**Kick-off: robotic lawn mower**

Several online brands want one boundary-wire battery mower to sell under their own accent colours. Their customers have lawns of up to 700 m². It ships assembled by parcel, so damage in transit and early failures come back to us. It is a mid-priced product, and we plan 30,000 a year.

**Work**
- Go over the whole lawn every two days, in 12 hours of daylight a day.
- Run 40 minutes on a charge at 54 W average from an 18 V battery; recharge within an hour.
- Travel at 0.35 m/s or more and climb 20 degrees.
- Cut at least 160 mm wide at 3,100 rpm.
- Let the owner set the cut without tools, from 30 mm or lower to 50 mm or higher.

**Size and handling**
- Stay within 680 × 440 × 270 mm and 9 kg.
- The carrying grip takes 160 N, twice the machine's weight. The height control takes 3 N m when forced against its end.

**Safety and weather**
- Blades stop within two seconds when the owner presses stop or lifts any corner.
- The machine notices an obstacle that it touches and backs off.
- It lives outdoors in sun and rain, and is hosed down: IP45.

**Existing dock**
- The dock supplies 21 V at 2.7 A through two spring fingers that enter at the nose. They are 40 mm apart, either side of the centre line, and press down on faces 163 mm above the ground.

**Making it**
We mould plastics and assemble garden appliances. Motors, gearboxes and battery packs are bought. We have no paint line, so colour must come out of the tool. Assembly is by hand with power screwdrivers. Owners must be able to change blades, and a repairer the battery, without opening the electronics.

The designer's answer:

**1. What the brief asks in numbers**

- Energy: 54 W × 40 / 60 h = 36 Wh.
- Climbing: at 8.1 kg and 20 degrees, gravity takes 27 N. Rolling in grass, at an assumed 0.15 of the load square to the slope, takes 11 N. With 100 mm wheel radius, each of two driven wheels needs 38 × 0.1 / 2 = 1.9 N m.
- Bump: 8.1 kg at 0.4 m/s carries 0.65 J.
- Carrying: 160 N through the grip.

**2. Two driven wheels behind, two casters ahead**

The rear wheels drive and steer by their difference in speed, so nothing needs a steering linkage. One caster in the middle would be cheaper. Measured from the disc's axis, its tipping line would lie 88 mm away; two casters at ±90 mm give 134 mm. On a side slope I want the wider base.

The wheels are 200 mm across. Their arches reach 230 mm, and 250 mm wheels would lift them to about 280 mm, over the height limit. The disc sits between axle and casters. Its blade circle and the casters' swivel room largely set the length of 593 mm.

**3. Drive against demand**

Each bought gearmotor gives 2.5 N m rated and 6 N m peak through 100:1, against 1.9 N m needed. At 230 degrees a second the wheel travels 0.40 m/s.

A 6801 ball bearing in the motor flange carries the 12 mm shaft near the wheel. If three times the whole weight lands on one wheel, 240 N × 29.5 mm bends the shaft at the bearing to about 42 MPa. The plastic hub is the weaker link: at 6 N m the edge of the shaft's flat presses on it with about 44 MPa, over a 26 mm length. PP-GF30 softens in the sun, so this fit has to be worked out warm and under reversals, and the hub given a metal insert if it would loosen.

**4. Light swinging blades**

A fixed steel bar of 180 × 30 × 2 mm would store 12 J at 3,100 rpm. A swinging blade of 2.4 g stores about 0.7 J and folds back when it meets a stone. Three blades on a 146 mm disc sweep a 180 mm circle. Each pulls outward with about 18 N.

Each blade has 0.6 mm of end play on its shouldered screw, so it stays free. One 3 mm hex key changes it from below. The 0.15 N m blade motor gives 49 W at speed and drives the disc directly.

**5. Cutting height without moving the dock contacts**

Raising the chassis on its wheels would lift the charging contacts by up to 35 mm, away from the dock's fingers. So the motor and disc move instead, in a cup that slides inside the chassis.

A dial turns a stepped cam, and the cup hangs on it by a 4 mm pin. Seven steps of 5 mm in 280 degrees give eight heights from 25 to 60 mm. The treads are level, so the unit's weight does not turn the dial back. A spring holds the cup down, yet lets it ride up over an obstacle, though only by 1.5 mm at the highest cut.

The cup has 0.12 mm of play a side over about 57 mm of guide. The blade tip can therefore tilt by 0.24 / 57 × 90 = 0.4 mm. Forced to 3 N m, the dial's stop takes 106 N at 28.3 mm radius, about 23 MPa at its root.

**6. A floating shell that feels bumps and lifts**

A fixed shell with a nose bumper would miss a lift at the tail. Here the whole 3 mm ASA shell floats on four rubber posts. It moves 7 mm back, 5 mm forward and 5 mm up. Stopping 0.65 J over 7 mm means 93 N on average, and a foam pad softens the end.

Four shell magnets over three-axis Hall sensors tell a bump from a lift. The carrying handle lifts the chassis, not the shell, so a grip sensor there and a tilt signal have to stop the blades. Each wheel arch starts about 11 mm from the tyre in front and 8 mm behind. Rings round the front posts limit the float there too, so that a corner bump cannot swing an arch into a lug.

The stop button is 95 mm wide and travels 6 mm. It has a magnet at each end, because a press at one end rocks it.

**7. One sealed box**

Boards and motor leads sit between two chassis halves in glass-filled PP. Aluminium would be stiffer, but with the same 3 mm walls the halves would weigh about 2.4 times as much, and the mower would pass 9 kg.

A tongue squeezes the rim's foam seal from 3.4 to 2.4 mm, under 16 screws. The cup, spindle, axles, dial and contacts have their own seals. The battery has a separate hatch, so changing it leaves the chassis halves closed. A 20 mm hole for its lead joins the two spaces, so the hatch has a gasket too.

The carrying handle is part of the hatch, in glass-filled nylon. With the mower hanging from it, 160 N bends its bar to about 12 MPa as a simple beam, and four screws share the pull, 40 N each if evenly.

**8. Power and leads**

Five 18650 cells give 18 V × 2.5 Ah = 45 Wh. The contacts are flat strips at ±20 mm with their faces at 162.8 mm. About 19 mm of strip lies clear ahead of each screw, which allows for stopping short.

Each motor has one eight-core lead to its own bridge. The blade lead has a loop for the 35 mm stroke. Either stop channel makes the bridges short all three motors in hardware.

**Making**

- Shell, trim, bezel, dial, panel and stop button: ASA, moulded in colour, which needs no paint and stands sunlight. Accent parts are separate mouldings, so a brand's colour does not change the shell.
- Chassis halves, skirt and drive wheels: PP-GF30, moulded with draft. Slides form the ends of the lower chassis's axle housing. The TPE tyre is moulded over the wheel.
- Hatch, disc and cup guide: PA6-GF30. Motor cup and flanges: PBT-GF30. Guide and flange are bored where draft would spoil the fit.
- Hub: turned aluminium. Blades: stamped 420 steel, hardened and ground. Caster stems: bent 8 mm rod, zinc-plated.
- Foam seals and pads: cut on steel-rule dies.
- Bought: motors, battery, bearings, shaft seals, rubber posts, display, magnets and all screws but the blades'.

**Assembly and service**

1. Fit casters and wheel drives to the lower chassis, then cup seal, guide, main board and tail board.
2. Build the cup with its motor and hub.
3. Fit boards, panel, stop button, contacts, cam and dial to the upper chassis. Hang the cup on the cam with a 30-degree turn.
4. Connect the leads, close the chassis and drive the rim screws.
5. Fit plungers, the disc with its blades, front guard and wheels.
6. Lower the finished shell and fix it with four screws from below.
7. Fit battery and hatch.

For repair, take off the shell and set the lowest cut. The pin then stands in a gap of the cam, and the upper chassis lifts off without the cup.

**Check against the brief**

- Size: met, 593 × 391 × 239 mm.
- Mass: met on an estimate of 8.1 kg; to be weighed.
- Cutting width, height and speed: met, 180 mm, 25 to 60 mm at eight heights, 3,100 rpm.
- Travel speed: met at rated motor speed, 0.40 m/s.
- Climb: motor torque met, 1.9 of 2.5 N m. Grip on wet grass is to be tested.
- Run time: to be tested. The pack's 45 Wh still leaves the 36 Wh needed at 80% of capacity. Cells of 2 Ah in the same size would cost less, but their 36 Wh would just equal the need, and an aged pack would fall short. The controller has the mower back in the dock after 40 minutes: an aged pack is empty by then, and refilling a new one from flat would take 2.5 Ah / 2.7 A = 56 minutes before the taper.
- Recharge: 40 minutes of work take 36 Wh / 18 V = 2 Ah, and 2 Ah / 2.7 A = 44 minutes; the taper at the end is to be tested.
- Lawn of 700 m²: one charge sweeps 0.40 × 0.18 × 2,400 = 173 m². Fourteen charges in two days, with an hour's recharge after each, sweep it 3.5 times over; coverage is to be tested.
- Pack life: not shown. At seven charges a day, 500 cycles, a common rating for such cells, last 71 days; at the five in two days that one bare sweep needs, 200. Before release the controller must cap the charges and the cells be chosen by rated cycle life, for a life to be agreed with the buyer.
- Grip at 160 N and dial at 3 N m: the sums leave room at the handle's bar (12 MPa of some 100 for moist PA6-GF30) and the stop's root (23 of some 70 for PP-GF30); the screw bosses and the dial's lug are to be tested.
- Dock: position met.
- Two-second stop, obstacle and lift sensing, IP45 and parcel drops: to be tested.
- Blade and battery access: met.
- Cost: not costed; parts, tools and assembly have to be priced at 30,000 a year, and the buyer asked for a target.

**Weak spots I accept, save the first and last**

- At low cuts the blades run below the front guard's ribs (41 mm), the rear guard (46 mm) and the skirt. Protection then rests on the roughly 80 mm from blade tip to the side of the skirt, which needs a foot-probe test. Before release the two fixed guards must give way to one carried by the motor cup, which reaches below the blades at every cut and passes that test. Its ground clearance, its openings for grass and the heavier lift at the dial have to be worked out. Until then protection at low cuts is missed: the model still has the two fixed guards.
- After full float, only about 3 mm is left between arch and tyre.
- Raising the cut may take up to 1.2 N m at the dial, an estimate to be tested.
- The blade motor sheds its heat through a plastic cup, about 10 W at rated load (3.3 A × 18 V less 49 W). Its temperature is to be worked out and measured before release, and the cup given a metal floor if the motor runs too hot.

design.py (build123d, millimetres) builds the pieces and their assembly, and ends with product, the parts list, where each made piece names the folder of its shop programs. Part 1 of 3:

FILE: design.py
"""Robotic lawn mower: two driven rear wheels, two casters, a three-blade disc and a floating shell."""

import math
from functools import cache

from build123d import *

# The origin lies on the floor under the rear axle; +x runs to the tail, and the mower's left side is -y.

SIDES = (-1, 1)
DRAFT, LEAST_DRAFT, PIN_DRAFT = 1.0, 0.6, 0.55
WALL, THIN_WALL = 3.0, 2.5
PILOT, PASSAGE, BOSS = 2.8, 4.2, 7.5  # for 3.5 thread-forming screws
SMALL_PILOT, SMALL_PASSAGE, SMALL_BOSS = 2.3, 3.5, 6.2  # for 2.9 thread-forming screws
BOARD, WASHER_T, PRESS = 1.6, 1, 0.04  # the thickness of a board and of a screw's captive washer; the interference of a pin in plastic

# Shell. Each character line runs from the middle of the nose round one side to the middle of the tail, as (x, y, z).
RIM_LINE = [(-444, 0, 76), (-441, 45, 76), (-435, 84, 76), (-424, 118, 76), (-398, 156, 77), (-365, 163, 78), (-310, 167, 79), (-250, 171, 79), (-192, 174, 80),
            (-100, 177, 80), (-20, 150, 100), (95, 140, 132), (130, 96, 142), (146, 58, 150), (149, 0, 150)]
BEAD_LINE = [(-441, 0, 78), (-438, 45, 78), (-432, 83, 78), (-421, 117, 78), (-396, 154, 79), (-364, 160, 80), (-310, 164, 81), (-250, 168, 81), (-192, 171, 82),
             (-100, 174, 82), (-20, 148, 103), (93, 138, 135), (128, 95, 145), (144, 57, 153), (147, 0, 153)]
BELT_LINE = [(-436, 0, 103), (-433, 44, 103), (-430, 78, 83), (-419, 115, 82), (-392, 151, 84), (-355, 147, 138), (-305, 151, 143), (-250, 154, 148), (-196, 168, 98),
             (-100, 172, 100), (-20, 146, 125), (91, 136, 150), (125, 93, 160), (141, 56, 166), (144, 0, 166)]
PILLAR_LINE = [(-432, 0, 105), (-429, 44, 105), (-427, 72, 89), (-416, 101, 89), (-400, 122, 91), (-367, 123, 150), (-302, 133, 158), (-244, 140, 163), (-192, 158, 108),
               (-100, 162, 109), (-20, 144, 135), (88, 134, 156), (120, 91, 164), (134, 54, 170), (137, 0, 170)]
SCOOP_LINE = [(-428, 0, 107), (-425, 44, 107), (-420, 68, 92), (-409, 91, 93), (-396, 108, 95), (-367, 118, 153), (-301, 129, 161), (-241, 136, 167), (-189, 153, 113),
              (-100, 157, 114), (-20, 142, 145), (85, 132, 162), (115, 89, 167), (127, 52, 173), (130, 0, 173)]
BROW_LINE = [(-425, 0, 146), (-421, 47, 146), (-410, 70, 140), (-399, 88, 138), (-386, 104, 140), (-365, 115, 157), (-300, 125, 165), (-238, 132, 171), (-189, 142, 174),
             (-100, 147, 186), (-20, 139, 183), (78, 128, 182), (108, 86, 185), (119, 50, 188), (122, 0, 188)]
SHOULDER_LINE = [(-414, 0, 187), (-409, 50, 187), (-395, 75, 177), (-386, 88, 172), (-377, 102, 166), (-359, 111, 166), (-300, 118, 175), (-238, 124, 184), (-189, 128, 192),
                 (-100, 135, 205), (-20, 131, 205), (66, 122, 200), (98, 81, 202), (108, 47, 203), (111, 0, 203)]
HOOD_LINE = [(-361, 0, 198), (-359, 34, 197), (-356, 47, 194), (-353, 56, 194), (-348, 63, 194), (-336, 68, 194), (-287, 77, 200), (-235, 85, 204), (-185, 89, 208),
             (-95, 95, 216), (-20, 95, 217), (55, 92, 214), (80, 68, 211), (88, 40, 211), (90, 0, 211)]
CROWN_LINE = [(-228, 0, 213), (-226, 38, 212), (-222, 45, 210), (-218, 47, 210), (-214, 49, 210), (-208, 51, 210), (-198, 53, 211), (-180, 56, 212), (-150, 59, 214),
              (-90, 62, 217), (-20, 64, 217), (45, 62, 216), (62, 52, 215), (68, 32, 215), (69, 0, 215)]
# Each line with how far its own crease is rounded, and how far its corners are.
SHELL_LINES = [(RIM_LINE, 0.4, 14), (BEAD_LINE, 0.4, 14), (BELT_LINE, 0.8, 5), (PILLAR_LINE, 0.8, 4), (SCOOP_LINE, 0.8, 4), (BROW_LINE, 1.5, 5), (SHOULDER_LINE, 2.5, 6),
               (HOOD_LINE, 8, 4), (CROWN_LINE, 5, 4)]
SKIN_FOOT, SKIN_TOP = 56, 222
# Wheel arches: side profiles as (x, z), each at its y, from inside the hood out to the lip.
FENDER = [(76, [(-112, 52), (-102, 170), (-76, 206), (-20, 210), (50, 208), (96, 182), (120, 130), (124, 52)]),
          (122, [(-141, 52), (-112, 175), (-86, 219), (-20, 224), (55, 220), (101, 185), (121, 130), (126, 52)]),
          (148, [(-139, 52), (-112, 175), (-85, 222), (-20, 231), (59, 229), (102, 186), (120, 130), (124, 52)]),
          (158, [(-137, 52), (-111, 173), (-84, 221), (-20, 230), (61, 229), (101, 186), (118, 129), (122, 52)]),
          (176, [(-129, 52), (-108, 166), (-85, 212), (-20, 218), (67, 216), (98, 182), (113, 127), (116, 52)]),
          (181, [(-124, 52), (-106, 164), (-86, 209), (-20, 213), (68, 211), (96, 180), (111, 126), (114, 52)])]
FENDER_LEAN, ARCH_Y = 1.7, 164
ARCH = [(-120, 50), (-103, 163), (-84, 206), (-20, 210), (66, 208), (93, 179), (107, 125), (110, 50)]
UNDERSIDE = [(-520, 69), (-108, 74), (-40, 110), (60, 122), (112, 128), (150, 146), (230, 146)]  # the shell's lower edge from the side, (x, z)
WINDOW = [(-231, 0, 300), (-227, 48, 14), (-120, 65, 300), (-30, 72, 300), (72, 74, 26), (79, 0, 300)]  # (x, y, corner radius)
WINDOW_FOOT = 203.4
WINDOW_PANEL = [(-126, 72), (-118, 81), (-92, 82), (-78, 90), (-24, 91), (-8, 77), (-70, 74)]
WINDOW_PADS = [(-108, -88, 75, 79), (-56, -32, 80, 86)]
HOOD_PANEL, PANEL_DEPTH = [(-361.5, 0, 200), (-356, 36, 2), (-222, 44, 1)], 0.9  # the shallow recess ahead of the window
SHELL_RIBS = [((-215, 131), (-120, 137), 160), ((-120, 137), (112, 141), 184), ((-227, 150), (-227, 180), 92), ((-177, 133.4), (-177, 170), 162), ((-120, 112), (-120, 156), 168),
              ((-65, 112), (-65, 152), 192)]  # inside: (from, to, lower edge)
LID_REST, LID_SEAT = (-109, -79, 53, 70), 212
CATCH, CATCH_MAGNET, CATCH_GAP = (-94, 57), (4, 2), 0.4  # two pairs of magnets keep the lid shut
TRIM_T = 2.0
TRIM_PLAN = [(-394, 0, 150), (-392, 43, 12), (-412, 56, 1), (-440, 60, 1), (-440, 160, 1), (-110, 160, 1), (-89, 96, 2), (-133, 85, 5), (-162, 90, 20), (-352, 66, 22), (-362, 0, 200)]
TRIM_EDGE = [(-500, 183), (-409, 183), (-384, 161), (-362, 157), (-265, 174), (-194, 186), (-40, 208)]  # its lower edge from the side
TRIM_SCREWS = [(-376, 24, 185), (-290, 97, 179), (-135, 108, 198)]  # (x, y, seat)
PORT = [(39, 138, 7), (50, 168, 8), (45, 178, 7)]  # the charging port from the front, (y, z, corner radius)
BEZEL_BACK, BEZEL_RIM, BEZEL_SEAT, BEZEL_SCREW = -402, 6.5, 124, (-419, 20)
NOSE_MAGNET, TAIL_MAGNET = (-312, 18, 186), (109, 22, 167)  # (x, y, lower face) of the pairs that signal a bump or a lift
MAGNET_D, MAGNET_H = 10, 4
BUMP_WALL, BUMP_CHEEK = (-364.5, 35, 169), 9.8  # the wall behind the nose that carries the bump pad: (rear face, half width, lower edge)
BUMP_PAD = (13, 64, 2, 12)  # height, width, corner radius, thickness
INSERT_HOLE, INSERT_KNURL, INSERT_L, INSERT_BOSS = 5.6, 6.3, 6, 11.5  # for M4 heat-set inserts

# Skirt and grass comb
SKIRT_PLAN = [(-441, 0, 600), (-434, 84, 150), (-399, 156, 55), (-250, 169, 900), (-60, 178, 1)]
SKIRT_TOP, SKIRT_LEAN = 75, 6
SKIRT_EDGE = [(-520, 57), (-414, 57), (-400, 44), (-375, 44), (-372, 28), (-347, 29), (-323, 39), (-138, 37), (-131, 34.5), (20, 34.5)]
SKIRT_END = [(-101, 30), (-104, 50), (-115, 62), (-118, 80)]
SKIRT_SCREWS = [(-430, 0, 76), (-422, 72, 72), (-391, 131, 74), (-269, 151, 112), (-142, 160, 80)]  # (x, y, seat)
COMB_PLATE = [(-418, 0, 500), (-411, 66, 150), (-394.5, 117, 2), (-425, 124, 1), (-450, 60, 1), (-450, 0, 1)]
COMB_ROOT, COMB_TIP, COMB_PITCH = 57, 35, 25
COMB_FRONTS = (-432, -430, -427, -421, -411)

# Lid
LID_PIVOT, LID_OPEN, LID_WALL, LID_PIN_Y, LID_PIN_HOLE = (-206, 205), 108, 2.0, 44, 3.1
LID_RIM = [(-222, 0, 215), (-219, 46, 215), (-170, 53, 219), (-112, 60, 222), (-45, 65, 222), (-9, 53, 221), (-3, 0, 222)]
LID_TOP = [(-207, 0, 221), (-204, 41, 221), (-160, 42, 229), (-115, 41, 236), (-102, 24, 238), (-100, 12, 238), (-99, 0, 239)]
LID_EDGE = [(-280, 207), (-213, 207), (-210, 201), (-202, 201), (-198, 207), (-115, LID_SEAT), (-5, LID_SEAT), (-2, 219), (60, 219)]
LID_BLISTERS = [((-74, -56, 55, 68), 224), ((-74, -56, -68, -55), 224), ((-20, 3, -20, 20), 227)]
BAR_FOOT, BAR_SCREW = 194, (-195, 63)  # the bar that keeps the lid's pins in their slots

# Chassis
FLOOR, RIM, JOINT, TUB_LEAN = 90, 132, 137, 5
TUB = [(-385, 0, 250), (-376, 66, 10), (-332, 55, 45), (-298, 66, 30), (-232, 84, 50), (-170, 117, 70), (34, 117, 12), (48, 98, 30), (66, 84, 60), (92, 71, 30), (118, 70, 12), (119, 0, 300)]
GROOVE, SEAL, RIM_WIDTH = 4, 3.4, 6.5  # the sealed rim between the chassis halves
RIM_SCREWS = [(-382, 73), (-290, 78), (-205, 108), (-123, 126), (-46, 126), (44, 118), (104, 79), (128, 38)]
AXLE_HALF, AXLE_FOOT, AXLE_ROOT, AXLE_END = 27, 74, 92, 139
AXLE_RIBS = [(133, -22, 26, 70), (116, -22, 26, 70), (98, -20, 34, 70), (80, 2, 64, 72), (62, 18, 86, 76)]  # (y, from x, to x, lower edge)
FLANGE_SCREWS = [(21.5, 79), (22, 126.5)]  # (x, z)
GUARD_R, GUARD_FOOT, GUARD_ARC = 96, 46, 220
PODS = [(-258, 108), (82, 114)]
POD_FOOT, POD_CEILING, POD_TOP, PLUNGER_D, PLUNGER_FLANGE_D = 100, 117, 134, 10, 20
OUTRIGGERS = [[(-222, 84, 1), (-228, 133, 12), (-286, 133, 14), (-346, 101, 14), (-346, 54, 1)], [(48, 94, 1), (50, 139, 14), (110, 139, 14), (110, 66, 1), (88, 66, 1)]]
LIFT, BUMP, REAR_BUMP = 5, 7, 5  # the shell's float
STOP_RING_T, STOP_RING_FOOT, STOP_RING_GUSSET = 2, POD_TOP + 1, (70, 33)  # the shell's rings round the front plungers: wall, lower edge, the gusset's (reach, rise)
POD_NOTCH, FLOOR_FRAME = (10, 3), (-191, -84, -60, 60, 19)
POST_FOOT, POST_TOP, POST_D, POST_THREAD, POST_STUD, PLUNGER_FLAT = 136, 166, 15, 6, 10, 4  # rubber buffers 15 x 30
GASKET_T, HATCH_GASKET_T, GASKET_W, PAD = 1.2, 1.6, 5.5, (50, 28, 4, 2)  # the battery's pads: length, width, corner radius, thickness
HATCH, HATCH_R, HATCH_NOSE_R, HATCH_FOOT, HATCH_SCREWS = (30, 105, -47, 47), 14, 22, 62, [(32, 51), (103, 55)]
HANDLE, HANDLE_FOOT = (108, 147, -57, 57), 74
BATTERY, BATTERY_FOOT, BATTERY_H = (39, 96, -35, 35), 66.4, 38.2  # five 18650 cells
BATTERY_ROOF, BATTERY_LEAD, BATTERY_PLUG, PLUG_DEPTH, PLUG_H = 106, (67, 26), (-8, 8, -3, 3, 1), 5, 14
FRONT_GUARD = [(-286, 0, 150), (-272, 68, 120), (-222, 130, 40), (-196, 130, 30), (-174, 114, 2)]
FRONT_GUARD_R, FRONT_GUARD_DECK, FRONT_GUARD_SCREWS = 121, 52, [(-261, 48), (-188, 85)]
FRONT_GUARD_PITCH, FRONT_GUARD_RIBS = 19, [(-284, -255), (-283, -254), (-279, -250), (-273, -243), (-264, -232), (-249, -212), (-233, -188)]  # from the middle outward: (from x, to x)

# Upper chassis
BASE_TOP, NOSE_TOP, HUMP_TOP, DECK = 162, 182, 186, 204
NOSE = [(-350, 0, 200), (-348, 43, 10), (-170, 61, 5), (-169, 0, 200)]
HUMP = [(-190, 0, 300), (-188, 66, 14), (-60, 80, 300), (40, 80, 100), (97, 58, 20), (98.1, 0, 300)]
CONSOLE = [(-182.5, 0, 300), (-181.5, 47, 16), (-120, 57, 300), (-30, 64, 300), (67, 67, 22), (74, 0, 300)]
PLATFORM, PLATFORM_H = [(-180, 52, 50), (0, 52, 1)], 1  # round the dial and the panel
PANEL, PANEL_TOP, PANEL_OPENING, PANEL_SCREWS = (-79, -7, -49, 49), 211, (-72, -20, -39, 39), [(-80, 44), (-12, 44)]
LCD_X, PANE_RIM, PANE_T, KEY_X, KEY_PITCH, KEY_D = -57, 2.5, 1, -29, 12, 9
PANEL_BRIDGE, BRIDGE_W, PANEL_SEAT = -42, 5, DECK + 2.5
PANEL_GASKET_T, PANEL_GASKET_W, MAT_FOOT, MAT_T = 3, 3.5, DECK + 2, 1.5
KEYS = [(KEY_X, KEY_PITCH * (k - 2.5)) for k in range(6)]
STOP_X, STOP_L, STOP_W, STOP_TOP, STOP_FOOT = 33, 30, 95, 235, 210
STOP_SPRING_TOP, STOP_STROKE = STOP_TOP - THIN_WALL, STOP_FOOT - DECK
COLLAR, COLLAR_TOP, COLLAR_SCREW_Y = (STOP_X - 27, STOP_X + 27, -62, 62), 215, 56
STOP_SPRING_Y, STOP_SPRING_D, STOP_WIRE, STOP_MAGNET_Y, STOP_PEG = 16, 11.5, 0.8, 31, 5.2
RAIN, RAIN_FOOT, TAG_T = (65, 7), 198, 0.5
VENT, VENT_HOLE, VENT_D = (20, -97), 5.5, 12.7
CONTACT_Y, CONTACT_T, CONTACT_TAB, CONTACT_SCREW = 20, 0.8, -357, -369  # the tab takes a 6.3 x 0.8 flat receptacle (DIN 46245)
CONTACT_SEAL, CONTACT_SLIT, CONTACT_SEAL_T, CONTACT_SEAL_Z = (-3.5, 3.5, -6, 6, 3), (-0.35, 0.35, -3.05, 3.05), 3, 157

# Boards: outline, height of the underside, screws and sockets
MAIN_HOLE, SMALL_HOLE, LCD_HEADER, KEY_SWITCH_H = 3.8, 3.2, 9, 5
LCD_PINS, HEADER_PITCH = (6, 8), 2.54  # the display's front and rear pin rows differ, so that it enters the board one way round only
MAIN_BOARD, MAIN_Z, MAIN_SCREWS, MAIN_RESTS = (-91, 52, -80, 80), 126, [(-86, 73), (45, 38)], [(-32, 73), (-32, 0), (-82, 19)]
MAIN_PLUGS = {"battery": (40, 54), "charger": (-72, -64), "left": (-14, -70), "right": (-14, 70), "blade": (-82, -8), "panel": (32, -50), "sensor": (-84, -41), "tail": (26, -39)}
PANEL_BOARD, PANEL_Z, PANEL_BOARD_SCREWS = (-82, 58, -37, 37), 191, [(-77, 30), (-13, 30), (50, 30)]
PANEL_PLUGS = {"main": (8, 0), "rain": (50, 0)}
SENSOR_BOARD, SENSOR_Z, SENSOR_SCREWS = (-342, -282, -35, 35), 169, [(-337, 8), (-288, 29)]
SENSOR_PLUG = (-288, 0)
TAIL_BOARD, TAIL_X, TAIL_PLUG, TAIL_SLOT_Y = (FLOOR + WALL, 156, -36, 36), 110, (128, -14), 31  # it stands upright: its own x is the height, and its underside faces the tail

# Drive wheels; their own z runs outward from the middle of the tread
WHEEL_TURN = -13.5
WHEEL_R, TREAD_R, RIM_R, WHEEL_W, WHEEL_Y, LUGS = 100, 93, 88, 42, 174, 20
COVER_R, SPOKES, WEB = 70.5, 6, 3
HOOKS, HOOK_R, HOOK_START, HOOK_SPAN, HOOK_BARB = 3, 57, 25, 10, -6.1
SHAFT_D, SHAFT_FLAT, SHAFT_END = 12, 4.5, 38
GEARBOX_D, GEARBOX_SCREW_R, FLANGE_Y, FLANGE_T, FLANGE_SPIGOT, GEAR_RATIO = 42, 17.5, 140, 4, 45.2, 100
BEARING_SEAT, BEARING_DEPTH, SCREW_COLLAR = 20.93, 7, 5.8  # for a 6801 bearing, 12 x 21 x 5

# Casters
CASTER_X, CASTER_Y, CASTER_TRAIL, CASTER_R, CASTER_W = -332, 90, 22, 38, 48
ROD_D, ROD_BEND, ROD_LEG, ROD_BRIDGE, ROD_PIN, ROD_END, ROD_TOP = 8, 10, 38.5, 84, 96.5, 23.9, 134.2
ROD_TAP, ROD_PIN_D, AXLE_PIN, THRUST_T = 11, 3, 26.6, 1.6
BUSH_D, BUSH_L, BUSH_GRIP, BUSH_FLANGE, BUSH_FLANGE_D, CASTER_HUB, TOWER_FOOT = 12, 6.5, 2.9, 1.5, 16, 21.8, 101.1

# Cutting unit, at its highest setting
DISC_X, CUT_HIGH, CUT_LOW = -130, 60, 25
STROKE = CUT_HIGH - CUT_LOW
BLADE_L, BLADE_W, BLADE_T, BLADE_EYE, BLADE_R, BLADE_START, BEVEL = 35, 18, 0.6, 10, 64.5, 98, 15
DISC_R, DISC_FOOT, DISC_SEAT, HUB_SCREW_R, HUB_START = 73, 61.2, 72, 17, 40
HUB_D, HUB_NECK, HUB_RECESS, HUB_SPIGOT, HUB_T, HUB_SEAT, HUB_H = 44, 28, 24, 14, 8, 10, 13
SPINDLE_D, SPINDLE_NECK, SPINDLE_END, SPINDLE_TAP = 8, 10, 69.5, 11
SPINDLE_SEAL_D, SPINDLE_SEAL_T, SPINDLE_SEAL_Z = 17, 3, 84  # the seat of a radial shaft seal 10 x 17 x 3
CUP_R, CUP_FOOT, CUP_WAIST, CUP_TOP, RIDER_Z, RIDER_D, LEAD_Z = 30.5, 86, 129, 188, 183, 4, 136
MOTOR_D, MOTOR_H, MOTOR_SCREW_R, MOTOR_PILOT = 52, 50, 19, 18
GUIDE_SEAT, GUIDE_TOP, GUIDE_SCREWS = 99.5, 188, [(-86, 73), (-171, 73)]
GUIDE_RIBS, GUIDE_PLAY, GUIDE_STOCK = 6, 0.12, 0.92  # the stock is what the ribs' draft leaves at their foot
GLAND_R, GLAND_W, GLAND_BEAD, GLAND_WEB = 42.7, 2, 2.4, 1.6  # the gland takes the cup seal's bead
LIP_R, LIP_ROOT, LIP_T, LIP_DROP = CUP_R - 0.9, CUP_R + 0.7, 0.8, 3.4  # the cup seal's lip: the radii of its edge and root, its edge's width and depth under the web
CAM_R, CAM_FOOT, CAM_TREAD, JOURNAL_D, JOURNAL_FOOT, JOURNAL_TOP, STUB_D, STUB_FLATS = 26.5, 140.5, 14, 16, 194, 208, 10.4, (3.4, 3.9)
CUP_SPRING_D, CUP_WIRE, CUP_SPRING_FOOT, CUP_SPRING_TOP = 14.5, 0.9, CUP_FOOT + WALL + MOTOR_H, 191
THRUST_R, CAM_GAP = 12, (273, 348)  # the dial's thrust ring; the turns of the dial between which the stair is open
DIAL_R, DIAL_FOOT, DIAL_TOP, DIAL_START, DIAL_STEP, DIAL_SWEEP, DIAL_FLUTES, POINTER_T = 36, 205, 222, 215, 40, 280, 6, 0.8
DETENT_R, DETENT_Y, DETENT_SEAT, DETENT_RING = 22, -16, 207, 212
NOTCH_W, NOTCH_DEPTH = 5, 1  # shallow, so that the leaf rides out of a notch either way
DETENT_STRIP, DETENT_HOLE, STRIP_PASSAGE = ((13.9, 4.8, 3), (60, -110), 0.25, 1.5, 7), 3.2, 3.2  # a strip: flat runs, bends, thickness, bend radius, width
CONTACT_STRIP, CONTACT_HOLE = ((11.6, 32, 6), (-90, -30), CONTACT_T, 1.6, 6.3), 10
BLADE_HOLE, BLADE_SHOULDER, HUB_SET_Z, HUB_SET_L, HUB_SET_WAY, HUB_SPIGOT_L, HUB_BORE, HUB_BREAK = 6.8, 1.2, 4, 8, 4.2, 3, 8.02, 0.3
BLADE_SCREW = [(0, -7), (1.6, -7), (2, -6.6), (2, 0), (3.25, 0), (3.25, BLADE_SHOULDER), (5, BLADE_SHOULDER), (5, 2.8), (3.6, 4), (0, 4)]  # its section, (r, z)
BLADE_KEY, BLADE_SOCKET = 3, 2

ADD, CUT, KEEP = Mode.ADD, Mode.SUBTRACT, Mode.INTERSECT
SIDE_VIEW = Plane.XZ  # (x, z) outlines, drawn out along -y
FRONT_VIEW = Plane.YZ  # (y, z) outlines, drawn out along +x


def slope(degrees):
    return math.tan(math.radians(degrees))


def polar(radius, degrees, x=0, y=0):
    return x + radius * math.cos(math.radians(degrees)), y + radius * math.sin(math.radians(degrees))


def whole(half):
    """A symmetric outline from its half at y >= 0."""
    return [*half, *((x, -y, *rest) for x, y, *rest in reversed(half) if y)]


def paired(places):
    """Each place with its twin on the other side."""
    return [(x, side * y, *rest) for x, y, *rest in places for side in (SIDES if y else (1,))]


def flipped(corners, side):
    return [(x, side * y, *rest) for x, y, *rest in corners]


def oblong(x0, x1, y0, y1, radius=0):
    return [(x0, y0, radius), (x1, y0, radius), (x1, y1, radius), (x0, y1, radius)]


def outline(corners, z=0, grow=0):
    """A closed wire through corners (x, y) or (x, y, radius), moved outward by grow."""
    spots = [Vector(c[0], c[1], z) for c in corners]
    hand = math.copysign(1, sum(a.cross(b).Z for a, b in zip(spots, spots[1:] + spots[:1])))
    ways = [(b - a).normalized() for a, b in zip(spots, spots[1:] + spots[:1])]
    outs = [Vector(w.Y, -w.X) * hand for w in ways]
    moved = [p + (outs[i - 1] + outs[i]) * (grow / (1 + outs[i - 1].dot(outs[i]))) for i, p in enumerate(spots)]
    bends = []
    for i, p in enumerate(moved):
        radius, turn = (*corners[i], 0)[2], math.atan2(ways[i - 1].cross(ways[i]).Z, ways[i - 1].dot(ways[i]))
        if not radius or abs(turn) < 1e-3:
            bends.append([p])
            continue
        radius = max(radius + grow * hand * math.copysign(1, turn), 0.3)
        reach = min(radius * math.tan(abs(turn) / 2), 0.49 * (p - moved[i - 1]).length, 0.49 * (moved[(i + 1) % len(moved)] - p).length)
        bends.append([p - ways[i - 1] * reach, p + (ways[i] - ways[i - 1]).normalized() * reach * math.tan(abs(turn) / 4), p + ways[i] * reach])
    edges = []
    for bend, following in zip(bends, bends[1:] + bends[:1]):
        edges += [Edge.make_three_point_arc(*bend)] if len(bend) == 3 else []
        edges.append(Edge.make_line(bend[-1], following[0]))
    return Wire(edges)


def stepped(corners, levels, at=Plane.XY):
    """A solid through one outline at several levels (z, grow)."""
    return Solid.make_loft([at * outline(corners, z, grow) for z, grow in levels], ruled=True)


def prism(corners, z0, z1, draft=DRAFT, grow=0, at=Plane.XY):
    """The outline stands at z0 and narrows by the draft toward z1; a negative draft widens it."""
    if not draft:
        return Solid.extrude(Face(at * outline(corners, z0, grow)), at.z_dir * (z1 - z0))
    return stepped(corners, [(z0, grow), (z1, grow - abs(z1 - z0) * slope(draft))], at)


def peg(x, y, d, z0, z1, draft=DRAFT, at=Plane.XY):
    """A round boss or core pin, d across at z0, which narrows by the draft toward z1."""
    base = Plane(at.from_local_coords((x, y, z0)), x_dir=at.x_dir, z_dir=at.z_dir * math.copysign(1, z1 - z0))
    if not draft:
        return Solid.make_cylinder(d / 2, abs(z1 - z0), base)
    return Solid.make_cone(d / 2, d / 2 - abs(z1 - z0) * slope(draft), abs(z1 - z0), base)


def tube(x, y, outside, bore, z0, z1, draft=LEAST_DRAFT):
    """A hollow boss that stands on z0, with both sizes true at its free end z1."""
    return peg(x, y, outside, z1, z0, -draft) - peg(x, y, bore, z1, z0, PIN_DRAFT)


def pilot(x, y, z0, z1, d=PILOT, at=Plane.XY):
    """The cored hole for a thread-forming screw, with its mouth at z0."""
    return peg(x, y, d, z0, z1, PIN_DRAFT, at)


def band(corners, inner, outer, z0, z1, draft=DRAFT):
    """A wall that follows an outline, between two offsets of it, and thins toward z1."""
    return prism(corners, z0, z1, draft, outer) - prism(corners, z0, z1, -draft, inner)


def rib(a, b, thickness, z0, z1, draft=LEAST_DRAFT, at=Plane.XY):
    """A straight rib from a to b, with its root at z0."""
    across = Vector(a[1] - b[1], b[0] - a[0]).normalized() * thickness / 2
    return prism([(p[0] + s * across.X, p[1] + s * across.Y) for p, s in ((a, 1), (b, 1), (b, -1), (a, -1))], z0, z1, draft, at=at)


def turned(section, x=0, y=0, angle=360, start=0):
    """A section of corners (r, z) or (r, z, radius), revolved about the upright through x, y."""
    return Pos(x, y) * Rot(0, 0, start) * Solid.revolve(Face(Plane.XZ * outline(section)), angle, Axis.Z)


def around(solid, count, start=0):
    return [Rot(0, 0, start + 360 * k / count) * solid for k in range(count)]


def below(edge, radius=0, reach=260, floor=0):
    """All that lies under a line (x, z) of the side view."""
    return prism([(edge[0][0], floor), edge[0], *((x, z, radius) for x, z in edge[1:-1]), edge[-1], (edge[-1][0], floor)], -reach, reach, 0, at=SIDE_VIEW)


def eased(a, b, reach):
    """The point that lies reach from a toward b, a quarter of the way at most."""
    return a + (b - a) * min(reach / (b - a).length, 0.25)


def blended(points, reaches):
    """The poles of a chain of parabolas that follows a polygon and rounds its corners."""
    poles = [eased(p, q, reach) for a, p, b, reach in zip(points, points[1:], points[2:], reaches) for q in (a, b)]
    joints = [points[0], *((a + b) / 2 for a, b in zip(poles, poles[1:])), points[-1]]
    return [*(p for pair in zip(joints, poles) for p in pair), joints[-1]]


def spans(poles):
    return [poles[k:k + 3] for k in range(0, len(poles) - 1, 2)]


def closed(poles):
    """The wire through a chain of parabolas, closed by a straight line."""
    return Wire([*(Edge.make_bezier(*span) for span in spans(poles)), Edge.make_line(poles[-1], poles[0])])


def twin(p):
    return Vector(p.X, -p.Y, p.Z)


def sunk(lines, depth):
    """Character lines moved square to the skin by depth, mitred at the creases."""
    def moved(i, k):
        p, line = lines[i][k], lines[i]
        along = [p - (line[k - 1] if k else twin(line[1])), (line[k + 1] if k + 1 < len(line) else twin(line[-2])) - p]
        up = [lines[j + 1][k] - lines[j][k] for j in (i - 1, i) if 0 <= j < len(lines) - 1]
        normals = [u.cross(a).normalized() for a in along for u in up]
        mean = sum(normals, Vector()).normalized()
        return p - mean * (depth * len(normals) / sum(n.dot(mean) for n in normals))
    return [[moved(i, k) for k in range(len(line))] for i, line in enumerate(lines)]


def sculpted(lines, foot, top, depth):
    """The half at y >= 0 of a smooth solid through character lines, from a level foot to a flat top, depth under its outside."""
    rim = [Vector(p) for p in lines[0][0]]
    middle = (rim[0].X + rim[-1].X) / 2
    base = [Vector(p.X, p.Y, foot) + Vector(p.X - middle, 2 * p.Y).normalized() * (p.Z - foot) * slope(3) for p in rim]
    net = sunk([base, *([Vector(p) for p in line] for line, _, _ in lines), [Vector(p) for p in top]], depth)
    rise = (top[-1][2] - top[0][2]) / (top[-1][0] - top[0][0])
    net[0] = [Vector(p.X, p.Y, foot - depth) for p in net[0]]
    net[-1] = [Vector(p.X, p.Y, top[0][2] + (p.X - top[0][0]) * rise - depth) for p in net[-1]]
    rows = []
    for line, reach in zip(net, [lines[0][2], *(corner for _, _, corner in lines), lines[-1][2]]):
        row = blended([twin(line[1]), *line, twin(line[-2])], [1000, *[reach] * (len(line) - 2), 1000])
        rows.append(row[2:-2])
    columns = [blended(column, [crease for _, crease, _ in lines]) for column in zip(*rows)]
    faces = [Face.make_bezier_surface(patch) for three in spans(columns) for patch in zip(*map(spans, three))]
    floor, roof = ([column[end] for column in columns] for end in (0, -1))
    seam = [*(Edge.make_bezier(*span) for column in (columns[0], columns[-1]) for span in spans(column)), *(Edge.make_line(edge[0], edge[-1]) for edge in (floor, roof))]
    return Solid(Shell([*faces, Face(closed(floor)), Face(closed(roof)), Face(Wire(seam))]))


def both_halves(half):
    return half + half.mirror(Plane.XZ)


# ---------------------------------------------------------------- shell


@cache
def skin(depth=0):
    """Half of the hood, flank, nose and tail as one solid, depth under the shell's outside."""
    return sculpted(SHELL_LINES, SKIN_FOOT, [(0.6 * x - 30, 0.5 * y, SKIN_TOP) for x, y, _ in CROWN_LINE], depth)


def fender(depth=0):
    (y0, crown), (y1, lip) = FENDER[-2:]
    share = depth / (y1 - y0)
    behind_lip = [(x1 + share * (x0 - x1), z1 + share * (z0 - z1)) for (x0, z0), (x1, z1) in zip(crown, lip)]
    sections = []
    for y, profile in [*FENDER[:-1], (y1 - depth, behind_lip)]:
        corners = [Vector(x, z) for x, z in profile]
        outs = [Vector(a.Y - b.Y, b.X - a.X).normalized() for a, b in zip(corners, corners[1:])]
        corners = [p - (a + b) * (1.1 * depth / (1 + a.dot(b))) for p, a, b in zip(corners, outs[:1] + outs, outs + outs[-1:])]
        heights = [profile[0][1] - depth, *(p.Y for p in corners[1:-1]), profile[0][1] - depth]
        sections.append(closed(blended([Vector(p.X, y - (z - SKIN_FOOT) * slope(FENDER_LEAN), z) for p, z in zip(corners, heights)], [11] * 6)))
    return Solid.make_loft(sections, ruled=True)


def arch(side=1, grow=0):
    profile = [Vector(x + math.copysign(grow, x), side * (ARCH_Y - grow), z + grow) for x, z in ARCH]
    return Solid.extrude(Face(closed(blended(profile, [11] * 6))), (0, side * 96, 0))


def port_outline():
    return [*PORT, *((-y, z, r) for y, z, r in reversed(PORT))]


def port():
    return prism(port_outline(), BEZEL_BACK - 3, -500, -LEAST_DRAFT, 0.2, FRONT_VIEW)


def window():
    return prism(whole(WINDOW), WINDOW_FOOT, 290, -2)


def lid_rest(z0, z1, side=1, draft=0):
    return prism(flipped(oblong(*LID_REST, 2), side), z0, z1, draft)


def hinge_slot(side=1):
    x, z = LID_PIVOT
    return prism([(x - 1.7, z - 4), (x + 1.7, z - 4), (x + 1.6, z + 1.6, 1.55), (x - 1.6, z + 1.6, 1.55)], -side * (LID_PIN_Y + 4.9), -side * (LID_PIN_Y + 12.5), 0, at=SIDE_VIEW)


def make_shell():
    with BuildPart() as room:
        add([skin(WALL), fender(WALL)])
        add([prism(whole(WINDOW), WINDOW_FOOT, 240, -2.5, WALL), prism(whole(HOOD_PANEL), 190, 225, -3, 2) - skin(WALL + PANEL_DEPTH)], mode=CUT)
        # bosses for the skirt, trim, hinge bar, bezel, posts and sensor magnets
        add([tube(x, y, BOSS - 0.5, PILOT, seat + 48, seat) for x, y, seat in SKIRT_SCREWS], mode=CUT)
        add([peg(x, y, 11, seat - 2, seat + 25, -DRAFT) for x, y, seat in TRIM_SCREWS], mode=CUT)
        add(tube(*BAR_SCREW, SMALL_BOSS, SMALL_PILOT, 215, BAR_FOOT + THIN_WALL), mode=CUT)
        x, y = BEZEL_SCREW
        add(prism(oblong(x - 9, x + 3, y - 3, y + 3, 2.5), BEZEL_SEAT, PORT[0][1] + 2, -LEAST_DRAFT) - pilot(x, y, BEZEL_SEAT, BEZEL_SEAT + 12, SMALL_PILOT), mode=CUT)
        add([tube(x, y, INSERT_BOSS, 5.2, 215, POST_TOP) - insert_hole(x, y, POST_TOP, INSERT_L + 0.5) for x, y in PODS], mode=CUT)
        add([peg(x, y, MAGNET_D + 3.6, z, 215, -LEAST_DRAFT) - magnet_seat(x, y, z, 215) for x, y, z in (NOSE_MAGNET, TAIL_MAGNET)], mode=CUT)
        # the wall for the bump pad, with gussets to the hood; the outer gussets run on as cheeks, which end a bump
        x, y, z = BUMP_WALL
        gussets = [rib((x - 26, at), (end, at), 2, z, 215, -PIN_DRAFT) - below([(x - 30, z + 22), (x - 4, z - 1)]) for at, end in ((10, x - 1), (y, x + BUMP_CHEEK))]
        add(rib((x - 1, -2), (x - 1, y), 2, z, 215, -PIN_DRAFT) + gussets, mode=CUT)
        # a ring round each front post meets the plunger's flange, so that a bump at a corner can't swing an arch into its tyre
        (x, y), z, r, (reach, rise) = PODS[0], STOP_RING_FOOT, PLUNGER_FLANGE_D / 2 + BUMP, STOP_RING_GUSSET
        gusset = rib((x - reach, y), (x - r - STOP_RING_T / 2, y), STOP_RING_T, z, 215, -PIN_DRAFT) - below([(x - reach - 2, z + rise), (x - r - STOP_RING_T - 1, z - 1)])
        add(tube(x, y, 2 * (r + STOP_RING_T), 2 * r, 215, z, PIN_DRAFT) + gusset, mode=CUT)
        add([rib(a, b, 1.2, foot, 235, -PIN_DRAFT) for a, b, foot in SHELL_RIBS], mode=CUT)
    with BuildPart() as shell:
        add([skin(), fender()])
        add(room.part, mode=CUT)
        add([below(UNDERSIDE, 20), arch(), window(), port()], mode=CUT)
        add([peg(x, y, SMALL_BOSS + 0.8, seat, seat + 25, -DRAFT) + peg(x, y, SMALL_PASSAGE, seat, seat - 3, 0) for x, y, seat in TRIM_SCREWS], mode=CUT)
        # the shallow panels ahead of the window and beside it, the second with its two pads
        add(prism(whole(HOOD_PANEL), 194, 225, -3) - skin(PANEL_DEPTH), mode=CUT)
        add(prism([(x, y, 1) for x, y in WINDOW_PANEL], 208, 225, -3) - [prism(oblong(*pad, 1), 207, 226, 3) for pad in WINDOW_PADS] - skin(PANEL_DEPTH), mode=CUT)
        # the lid's rest with the seat of its catch, and its hinge lug
        (x, z), rest = LID_PIVOT, LID_SEAT
        add([lid_rest(rest - THIN_WALL, rest), peg(*CATCH, 7, rest - 1, rest - 3.6), prism(oblong(x - 5, x + 5, LID_PIN_Y + 5, LID_PIN_Y + 10, 1), WINDOW_FOOT, z + 4, DRAFT)])
        r, floor = CATCH_MAGNET[0] / 2, rest - CATCH_MAGNET[1]
        add([hinge_slot(), turned([(0, rest), (r + 0.4, rest), (r + 0.07, rest - 0.4), (r + 0.05, floor), (0, floor)], *CATCH)], mode=CUT)
        mirror(about=Plane.XZ)
    return shell.part


def magnet_seat(x, y, mouth, end, d=MAGNET_D, h=MAGNET_H):
    """A glued seat for a disc magnet, with a lead-in, a shoulder and a cored relief behind it."""
    r = d / 2
    return turned([(0, mouth), (r + 0.4, mouth), (r + 0.1, mouth + 0.5), (r + 0.06, mouth + h), (r - 0.7, mouth + h), (r - 1.1, end), (0, end)], x, y)


def insert_hole(x, y, mouth, depth):
    """The seat of a heat-set insert, open downward, with a lead-in."""
    r = INSERT_HOLE / 2
    return turned([(0, mouth), (r + 0.4, mouth), (r, mouth + 0.4), (r, mouth + depth), (0, mouth + depth)], x, y)


def foam_pad(length, width, radius, thickness):
    with BuildPart() as pad:
        with BuildSketch():
            RectangleRounded(length, width, radius)
        extrude(amount=thickness)
    return pad.part


def make_bump_pad():
    return foam_pad(*BUMP_PAD)


def make_trim():
    with BuildPart() as trim:
        add(prism([*TRIM_PLAN, *((x, -y, r) for x, y, r in TRIM_PLAN[-2:0:-1])], 150, 230, 0))
        add(below(TRIM_EDGE, 40), mode=CUT)
        add(skin(-TRIM_T - 0.1), mode=KEEP)
        add(skin(-0.1), mode=CUT)
        add([tube(x, y, SMALL_BOSS, SMALL_PILOT, seat + 20, seat) & skin(-TRIM_T / 2) for x, y, seat in TRIM_SCREWS])
        mirror(about=Plane.XZ)
    return trim.part


def make_bezel():
    with BuildPart() as bezel:
        add(prism(port_outline(), BEZEL_BACK, -435, LEAST_DRAFT, 0, FRONT_VIEW))
        add(both_halves(skin(-1.2) & Solid.make_box(50, 70, 60, Plane((-440, -1, 128)))), mode=KEEP)
        add(prism(port_outline(), BEZEL_BACK, -435, -4, -BEZEL_RIM + 1.2, FRONT_VIEW), mode=CUT)
        # two hangers reach under the shell's bosses
        for x, y in paired([BEZEL_SCREW]):
            add(prism(oblong(y - 4.5, y + 4.5, BEZEL_SEAT - 2.5, PORT[0][1] + 1), BEZEL_BACK, BEZEL_BACK - 2.5, DRAFT, at=FRONT_VIEW))
            add(prism(oblong(y - 4.3, y + 4.3, BEZEL_SEAT - 2.3, BEZEL_SEAT + 0.15), BEZEL_BACK - 1, x - 3, 0.5, at=FRONT_VIEW))
            add(prism([(x + 1.8, y - 1.7, 1.6), (x + 1.8, y + 1.7, 1.6), (x - 5, y + 1.9), (x - 5, y - 1.9)], BEZEL_SEAT - 4, BEZEL_SEAT + 1, 0), mode=CUT)
    return bezel.part


def skirt_body(grow=0):
    return prism(whole(SKIRT_PLAN), SKIRT_TOP, 20, SKIRT_LEAN, grow)


def make_skirt():
    with BuildPart() as skirt:
        add(skirt_body() - skirt_body(-THIN_WALL))
        # each screw tube is tied to the wall by a web
        webs = [rib((x, y), (x - 14, y * 1.1) if x < -350 else (x, y * 1.14), 2.4, 25, 67) for x, y, _ in paired(SKIRT_SCREWS[2:])]
        add([web & skirt_body(-1) for web in webs])
        add(below(UNDERSIDE), mode=KEEP)
        add([peg(x, y, 10, seat, 25, -LEAST_DRAFT) & prism(whole(SKIRT_PLAN), 20, 120, 0, -1) for x, y, seat in paired(SKIRT_SCREWS[2:])])
        add([below(SKIRT_EDGE, 4), prism([*SKIRT_END, (0, 80), (0, 30)], -200, 200, 0, at=SIDE_VIEW)], mode=CUT)
        add(prism(comb_outline(), COMB_ROOT, COMB_ROOT + WALL, DRAFT) & skirt_body(-1))
        add([peg(x, y, 10, seat, COMB_ROOT + 1, -LEAST_DRAFT) for x, y, seat in paired(SKIRT_SCREWS[:2])])
        for k, x in enumerate(COMB_FRONTS):
            for y in (side * COMB_PITCH * (k + 0.5) for side in SIDES):
                levels = ((COMB_ROOT + 1, -5, 13, 1.5), (COMB_TIP + 7, -1, 9, 1.1), (COMB_TIP, 0, 7, 0.9))
                add(Solid.make_loft([outline(oblong(x + front, x + back, y - t, y + t, 0.7), z) for z, front, back, t in levels], ruled=True))
        add([peg(x, y, 7.2, seat - 2, 20, -LEAST_DRAFT) + peg(x, y, PASSAGE, seat - 3, seat + 1, 0) for x, y, seat in paired(SKIRT_SCREWS)], mode=CUT)
    return skirt.part


def comb_outline():
    return [*COMB_PLATE, *((x, -y, r) for x, y, r in COMB_PLATE[-2:0:-1])]


def lid_body(depth):
    half = sculpted([(LID_RIM, 0.7, 3)], 196, LID_TOP, depth)
    return both_halves(half) + [prism(oblong(*plan, 4), 197, top - depth, 3, 0.8 - depth) for plan, top in LID_BLISTERS]


def make_lid():
    (x, z), mouth = LID_PIVOT, LID_SEAT + CATCH_GAP
    with BuildPart() as lid:
        add(lid_body(0))
        lugs = [prism(flipped(oblong(x - 4, x + 4, LID_PIN_Y, 55, 1), side), 197, 225, -DRAFT) for side in SIDES]
        bosses = [peg(*at, 7, mouth, 235, -DRAFT) - magnet_seat(*at, mouth, 235, *CATCH_MAGNET) for at in paired([CATCH])]
        add(lid_body(LID_WALL) - lugs - bosses, mode=CUT)
        add(below(LID_EDGE, 3), mode=CUT)
        add([peg(x, z, LID_PIN_HOLE, side * (LID_PIN_Y - 2), side * 60, 0, SIDE_VIEW) for side in SIDES], mode=CUT)
    return lid.part


def make_hinge_bar():
    x, y = BAR_SCREW
    with BuildPart() as bar:
        add(prism(whole([(x - 4, LID_PIN_Y + 5, 1), (x - 16, LID_PIN_Y + 5, 1), (x - 16, y - 5, 2), (x - 4, y + 5, 3), (x + 4, y + 5, 3), (x + 4, y - 5, 2), (x + 1.5, y - 10, 2)]), BAR_FOOT, BAR_FOOT + THIN_WALL))
        add(rib((x, -y + 6), (x, y - 6), 2.4, BAR_FOOT + 1, WINDOW_FOOT - 0.6))
        # two keepers close the hinge slots from below
        add([rib((LID_PIVOT[0] - 4, side * (LID_PIN_Y + 8)), (LID_PIVOT[0] + 4, side * (LID_PIN_Y + 8)), 3, BAR_FOOT + 1, WINDOW_FOOT) for side in SIDES])
        add([peg(*at, SMALL_PASSAGE, BAR_FOOT, BAR_FOOT + 4, 0) for at in paired([BAR_SCREW])], mode=CUT)
    return bar.part


def make_plunger():
    """Slides in a pod, where two flats keep it from turning, and grips the foot of a post; its origin lies on the pod's top."""
    r, foot, floor, rim, grip = PLUNGER_D / 2, POD_CEILING - LIFT - POD_TOP, POST_FOOT - POD_TOP, PLUNGER_FLANGE_D / 2, POST_D / 2 - 0.1
    with BuildPart() as plunger:
        add(turned([(0, foot), (r - 0.7, foot), (r - 0.2, foot + 0.5), (r, 0), (0, 0)]))
        add(prism(oblong(-PLUNGER_FLAT, PLUNGER_FLAT, -rim, rim), 0, foot, PIN_DRAFT), mode=KEEP)
        add(turned([(0, 0), (rim, 0), (rim - 0.1, floor + 4), (grip + 1, floor + 4), (grip, floor + 2.5), (grip, floor), (0, floor)]))
        add(peg(0, 0, 4.9, floor, foot, PIN_DRAFT), mode=CUT)
    return plunger.part


# ---------------------------------------------------------------- chassis


@cache
def rim_screws():
    """The places of the rim screws, all at one distance outside the tub."""
    line = outline(whole(TUB), 0, RIM_WIDTH + 2.5)
    return paired([(round(p.X, 1), round(p.Y, 1)) for p in (line.closest_points((x, y, 0))[0] for x, y in RIM_SCREWS)])


def barrels(wall=0):
    """The stepped round housing of both gearmotors."""
    half = [(19 - wall, 11 + wall), (23 - wall, 12 + wall), (23.5 - wall, 55 + wall), (26.5 - wall, 56 + wall), (26.5 - wall, AXLE_ROOT + 2 + wall), (0, AXLE_ROOT + 2 + wall)]
    section = [*half, *((r, -y) for r, y in reversed(half))]
    return Pos(0, 0, WHEEL_R) * Rot(90, 0, 0) * turned(section, start=90)


@cache
def tub_room():
    with BuildPart() as room:
        add(prism(whole(TUB), RIM, AXLE_FOOT + WALL, TUB_LEAN, -WALL))
        troughs = [prism(flipped(oblong(-AXLE_HALF + WALL, AXLE_HALF - WALL, AXLE_ROOT + WALL, 130, 2), side), FLOOR + WALL + 1, AXLE_FOOT) for side in SIDES]
        add(prism(oblong(-400, 140, -140, 140), 60, FLOOR + WALL, 0) - troughs - barrels(WALL), mode=CUT)
        add(prism(whole(TUB), RIM, JOINT + 1, -DRAFT, -WALL))
    return room.part

def sleeve_bore(side):
    """The way through the end of the cross housing, between the four screw columns."""
    half = [(17, 77.2, 1), (17, 83.5, 3.5), (23.4, 83.5, 1), (24, 122, 1), (17.5, 122, 3.5), (17.5, RIM - WALL, 1)]
    return prism([*half, *((-x, z, r) for x, z, r in reversed(half))], -side * AXLE_END, -side * (AXLE_ROOT + 8), LEAST_DRAFT, 0, SIDE_VIEW)


def flange_screws():
    return [(side * x, z) for x, z in FLANGE_SCREWS for side in SIDES]


def flange_pilots(side):
    return [pilot(x, z, -side * AXLE_END, -side * (AXLE_END - (22 if z > WHEEL_R else 27)), at=SIDE_VIEW) for x, z in flange_screws()]


def pod_outline(x, y):
    """With a notch in its front and its rear."""
    w, d = POD_NOTCH
    return [(x + u, y + v, r) for u, v, r in whole([(d - 26, w - 1, 3.5), (-26, w + 1, 1), (-22, 22, 8), (22, 22, 8), (26, w + 1, 1), (26 - d, w - 1, 3.5)])]


def tail_slot(floor, mouth):
    """The room of the tail board, from the floor of a slot to its flared mouth."""
    way, plan = math.copysign(1, mouth - floor), oblong(TAIL_X - BOARD, TAIL_X, -TAIL_SLOT_Y - 2, TAIL_SLOT_Y + 2)
    return stepped(plan, [(floor, 0.1), (mouth - 2 * way, 0.1 + (abs(mouth - floor) - 2) * slope(PIN_DRAFT)), (mouth, 1.5)])


def make_lower_chassis():
    tub, inside = whole(TUB), FLOOR + WALL
    with BuildPart() as chassis:
        add(prism(tub, RIM, FLOOR, TUB_LEAN))
        add(prism(tub, RIM - WALL, JOINT, DRAFT, RIM_WIDTH))
        add([peg(x, y, 8, RIM - 1, JOINT) + peg(x, y, 8, RIM - 1, JOINT - 16) for x, y in rim_screws()])
        add([rib((x, y), tuple(outline(tub, 0, -1.5).closest_points((x, y, 0))[0])[:2], 2, RIM - 1, JOINT - 15) for x, y in rim_screws()])
        # the ribbed cross housing of the wheel drives
        add(barrels())
        for side in SIDES:
            add(prism(flipped(oblong(-AXLE_HALF, AXLE_HALF, AXLE_ROOT, AXLE_END + 4, 2), side), RIM, AXLE_FOOT, LEAST_DRAFT))
            add([prism([(x0, FLOOR + 1), (x0 + 4, z + 1, 3), (min(x1 - 4, 24), z, 8), (x1, FLOOR + 1 if x1 > AXLE_HALF else z + 6)], -side * y - 1.3, -side * y + 1.3, 0, at=SIDE_VIEW)
                 & rib((-40, side * y), (100, side * y), 2.4, FLOOR + 1, 60) for y, x0, x1, z in AXLE_RIBS[3:]])
            add([rib((x0, side * y), (min(x1, 25), side * y), 2.2, AXLE_FOOT + 1, z) for y, x0, x1, z in AXLE_RIBS[:3]])
            add(prism(flipped(oblong(-50, 50, AXLE_END, AXLE_END + 10), side), 60, 150, 0), mode=CUT)
            add([prism(flipped(plate, side), RIM - WALL, RIM, 0) for plate in OUTRIGGERS])
        add([rib((x, -13), (x, 13), 2.2, FLOOR + 1, 78) for x in (-16, 0, 16)])
        # the guard behind the disc
        add(turned([(GUARD_R, GUARD_FOOT, 0.8), (GUARD_R + 2.2, GUARD_FOOT, 0.8), (GUARD_R + 2.8, FLOOR + 1), (GUARD_R - 0.6, FLOOR + 1)], DISC_X, 0, GUARD_ARC - 2, 1 - GUARD_ARC / 2))
        add([rib(polar(GUARD_R - 2, a, DISC_X), polar(GUARD_R + 3.6, a, DISC_X), 3.6, FLOOR + 1, GUARD_FOOT) for a in (1 - GUARD_ARC / 2, GUARD_ARC / 2 - 1)])
        add([rib(polar(GUARD_R - 14, a, DISC_X), polar(GUARD_R + 1, a, DISC_X), 2, FLOOR + 1, FLOOR - 7) for a in range(-40, 41, 10)])
        add([band(oblong(*FLOOR_FRAME), grow - 1.6, grow, FLOOR + 1, FLOOR - 1.5) for grow in (0, -3.5)])
        # pods for the shell's posts, towers for the casters
        for x, y in paired(PODS):
            add(prism(pod_outline(x, y), RIM - 1, POD_FOOT, 2))
            add(prism(pod_outline(x, y), RIM, POD_FOOT + THIN_WALL, 2, -THIN_WALL), mode=CUT)
            add(turned([(13.7, POD_FOOT + 1), (13.3, POD_CEILING + THIN_WALL), (8.2, POD_CEILING + THIN_WALL), (8, POD_TOP), (0, POD_TOP), (0, POD_FOOT + 1)], x, y))
            add([peg(x, y, 22, POD_FOOT, POD_CEILING), Pos(x, y) * d_section(PLUNGER_D + 0.5, [PLUNGER_FLAT + 0.25] * 2, POD_TOP, POD_CEILING), peg(x + 12, y + math.copysign(12.5, y), 4, POD_FOOT, POD_FOOT + 4, 0)], mode=CUT)
        for side in SIDES:
            x, y = CASTER_X, side * CASTER_Y
            add(peg(x, y, BUSH_D + 5, TOWER_FOOT, RIM - 1, -LEAST_DRAFT))
            add([rib((x, y - side * 7), (x, side * 53), 2.4, RIM - 1, TOWER_FOOT + 4), rib((x + 7, y), (PODS[0][0] - 21.5, side * PODS[0][1]), 2.4, RIM - 1, RIM - 18),
                 rib((PODS[0][0], side * 88), (PODS[0][0], side * 72), 2.4, RIM - 1, POD_FOOT + 4), rib((72, side * 94), (62, side * 82), 2.4, RIM - 1, POD_FOOT + 4)])
            add(bush_seats(x, y, TOWER_FOOT, RIM), mode=CUT)
        add(tub_room(), mode=CUT)
        add(band(tub, 0, GROOVE, JOINT, RIM, 3), mode=CUT)
        add([sleeve_bore(side) for side in SIDES], mode=CUT)
        add([hole for side in SIDES for hole in flange_pilots(side)], mode=CUT)
        # the tail board stands in two slotted ribs, and between two plain ones
        ribs = [rib((HATCH[1] - 4, side * y), (TAIL_X + 8, side * y), 2.2, inside - 1, BATTERY_ROOF + 12) for y in (TAIL_SLOT_Y, TAIL_BOARD[3] + 1.2) for side in SIDES]
        add([(each & prism(tub, RIM, FLOOR, TUB_LEAN, -1)) - tail_slot(inside, BATTERY_ROOF + 12) for each in ribs])
        # battery box; the rear bosses and the rests of the main board
        add(prism(oblong(*HATCH, HATCH_R), FLOOR + 1, BATTERY_ROOF + WALL))
        add(prism(oblong(*HATCH, HATCH_R), FLOOR, BATTERY_ROOF, DRAFT, -WALL), mode=CUT)
        add(peg(*BATTERY_LEAD, 20, BATTERY_ROOF, BATTERY_ROOF + WALL, 0), mode=CUT)
        add([tube(x, y, BOSS, PILOT, BATTERY_ROOF + WALL, MAIN_Z) for x, y in paired(MAIN_SCREWS[1:])] + [peg(x, y, 3.2, MAIN_Z, inside - 1, -LEAST_DRAFT) for x, y in paired(MAIN_RESTS)])
        # the opening for the motor cup, with the collar against which the guide squeezes the seal's bead
        add(tube(DISC_X, 0, 2 * (GLAND_R + THIN_WALL), 2 * GLAND_R, inside - 1, GUIDE_SEAT - 0.5) - peg(DISC_X, 0, 2 * GLAND_R + 1.2, GUIDE_SEAT - 0.5, GUIDE_SEAT - 1.7, 30))
        add(peg(DISC_X, 0, 70, FLOOR, inside, 0), mode=CUT)
        add([peg(x, y, 15, inside - 1, GUIDE_SEAT) for x, y in paired(GUIDE_SCREWS)])
        add([peg(x, y, 10, FLOOR, GUIDE_SEAT - WALL) + peg(x, y, PASSAGE, FLOOR, GUIDE_SEAT, 0) for x, y in paired(GUIDE_SCREWS)], mode=CUT)
        # blind bosses for the hatch and the front guard
        blind = paired(HATCH_SCREWS + FRONT_GUARD_SCREWS)
        add([peg(x, y, BOSS, inside - 1, FLOOR + 14.5) for x, y in blind])
        add([pilot(x, y, FLOOR, FLOOR + 12) for x, y in blind] + [pilot(x, y, JOINT, JOINT - 13) for x, y in rim_screws()], mode=CUT)
        # the ring under the nose
        add(peg(-350, 0, 30, FLOOR, FLOOR + 0.5, 0) - peg(-350, 0, 27, FLOOR, FLOOR + 0.5, 0), mode=CUT)
    return chassis.part


def bush_seat(mouth, way):
    """The section of a press seat, from its lead-in over a drafted run and a straight land to its shoulder."""
    r = BUSH_D / 2 - 0.03
    return [(r + 0.5, mouth), (r + 0.04, mouth + way * 0.5), (r, mouth + way * (BUSH_L - BUSH_GRIP)), (r, mouth + way * BUSH_L), (r - 0.5, mouth + way * BUSH_L)]


def bush_seats(x, y, z0, z1):
    return turned([(0, z0), *bush_seat(z0, 1), (BUSH_D / 2 - 0.3, z1 - BUSH_L), *bush_seat(z1, -1)[3::-1], (0, z1)], x, y)


def make_rim_seal():
    with BuildPart() as seal:
        add(band(whole(TUB), (GROOVE - SEAL) / 2, (GROOVE + SEAL) / 2, 0, SEAL, 0))
    return seal.part


def upper_body(wall):
    return [prism(whole(plan), z0 - wall, z1 - wall, draft, -wall) for plan, z0, z1, draft in
            ((TUB, JOINT + WALL, BASE_TOP, 5), (NOSE, BASE_TOP - 1, NOSE_TOP, 5), (HUMP, BASE_TOP - 1, HUMP_TOP, 5), (CONSOLE, HUMP_TOP - 1, DECK, 3))]


def dial_marks():
    return [DIAL_START + DIAL_STEP * k for k in range(DIAL_SWEEP // DIAL_STEP + 1)]


def panel_openings():
    """One for the display and one for the keys."""
    x0, x1, y0, y1 = PANEL_OPENING
    return [oblong(x0, PANEL_BRIDGE - BRIDGE_W / 2, y0, y1, 4), oblong(PANEL_BRIDGE + BRIDGE_W / 2, x1, y0, y1, 4)]


def stop_spring_seats(z0, z1):
    """Two crosses of ribs, each of which centres the end of a spring."""
    r = STOP_SPRING_D / 2 - STOP_WIRE - 0.35
    return [rib(polar(r, a, *at), polar(-r, a, *at), 2, z0, z1, 2) for at in paired([(STOP_X, STOP_SPRING_Y)]) for a in (0, 90)]
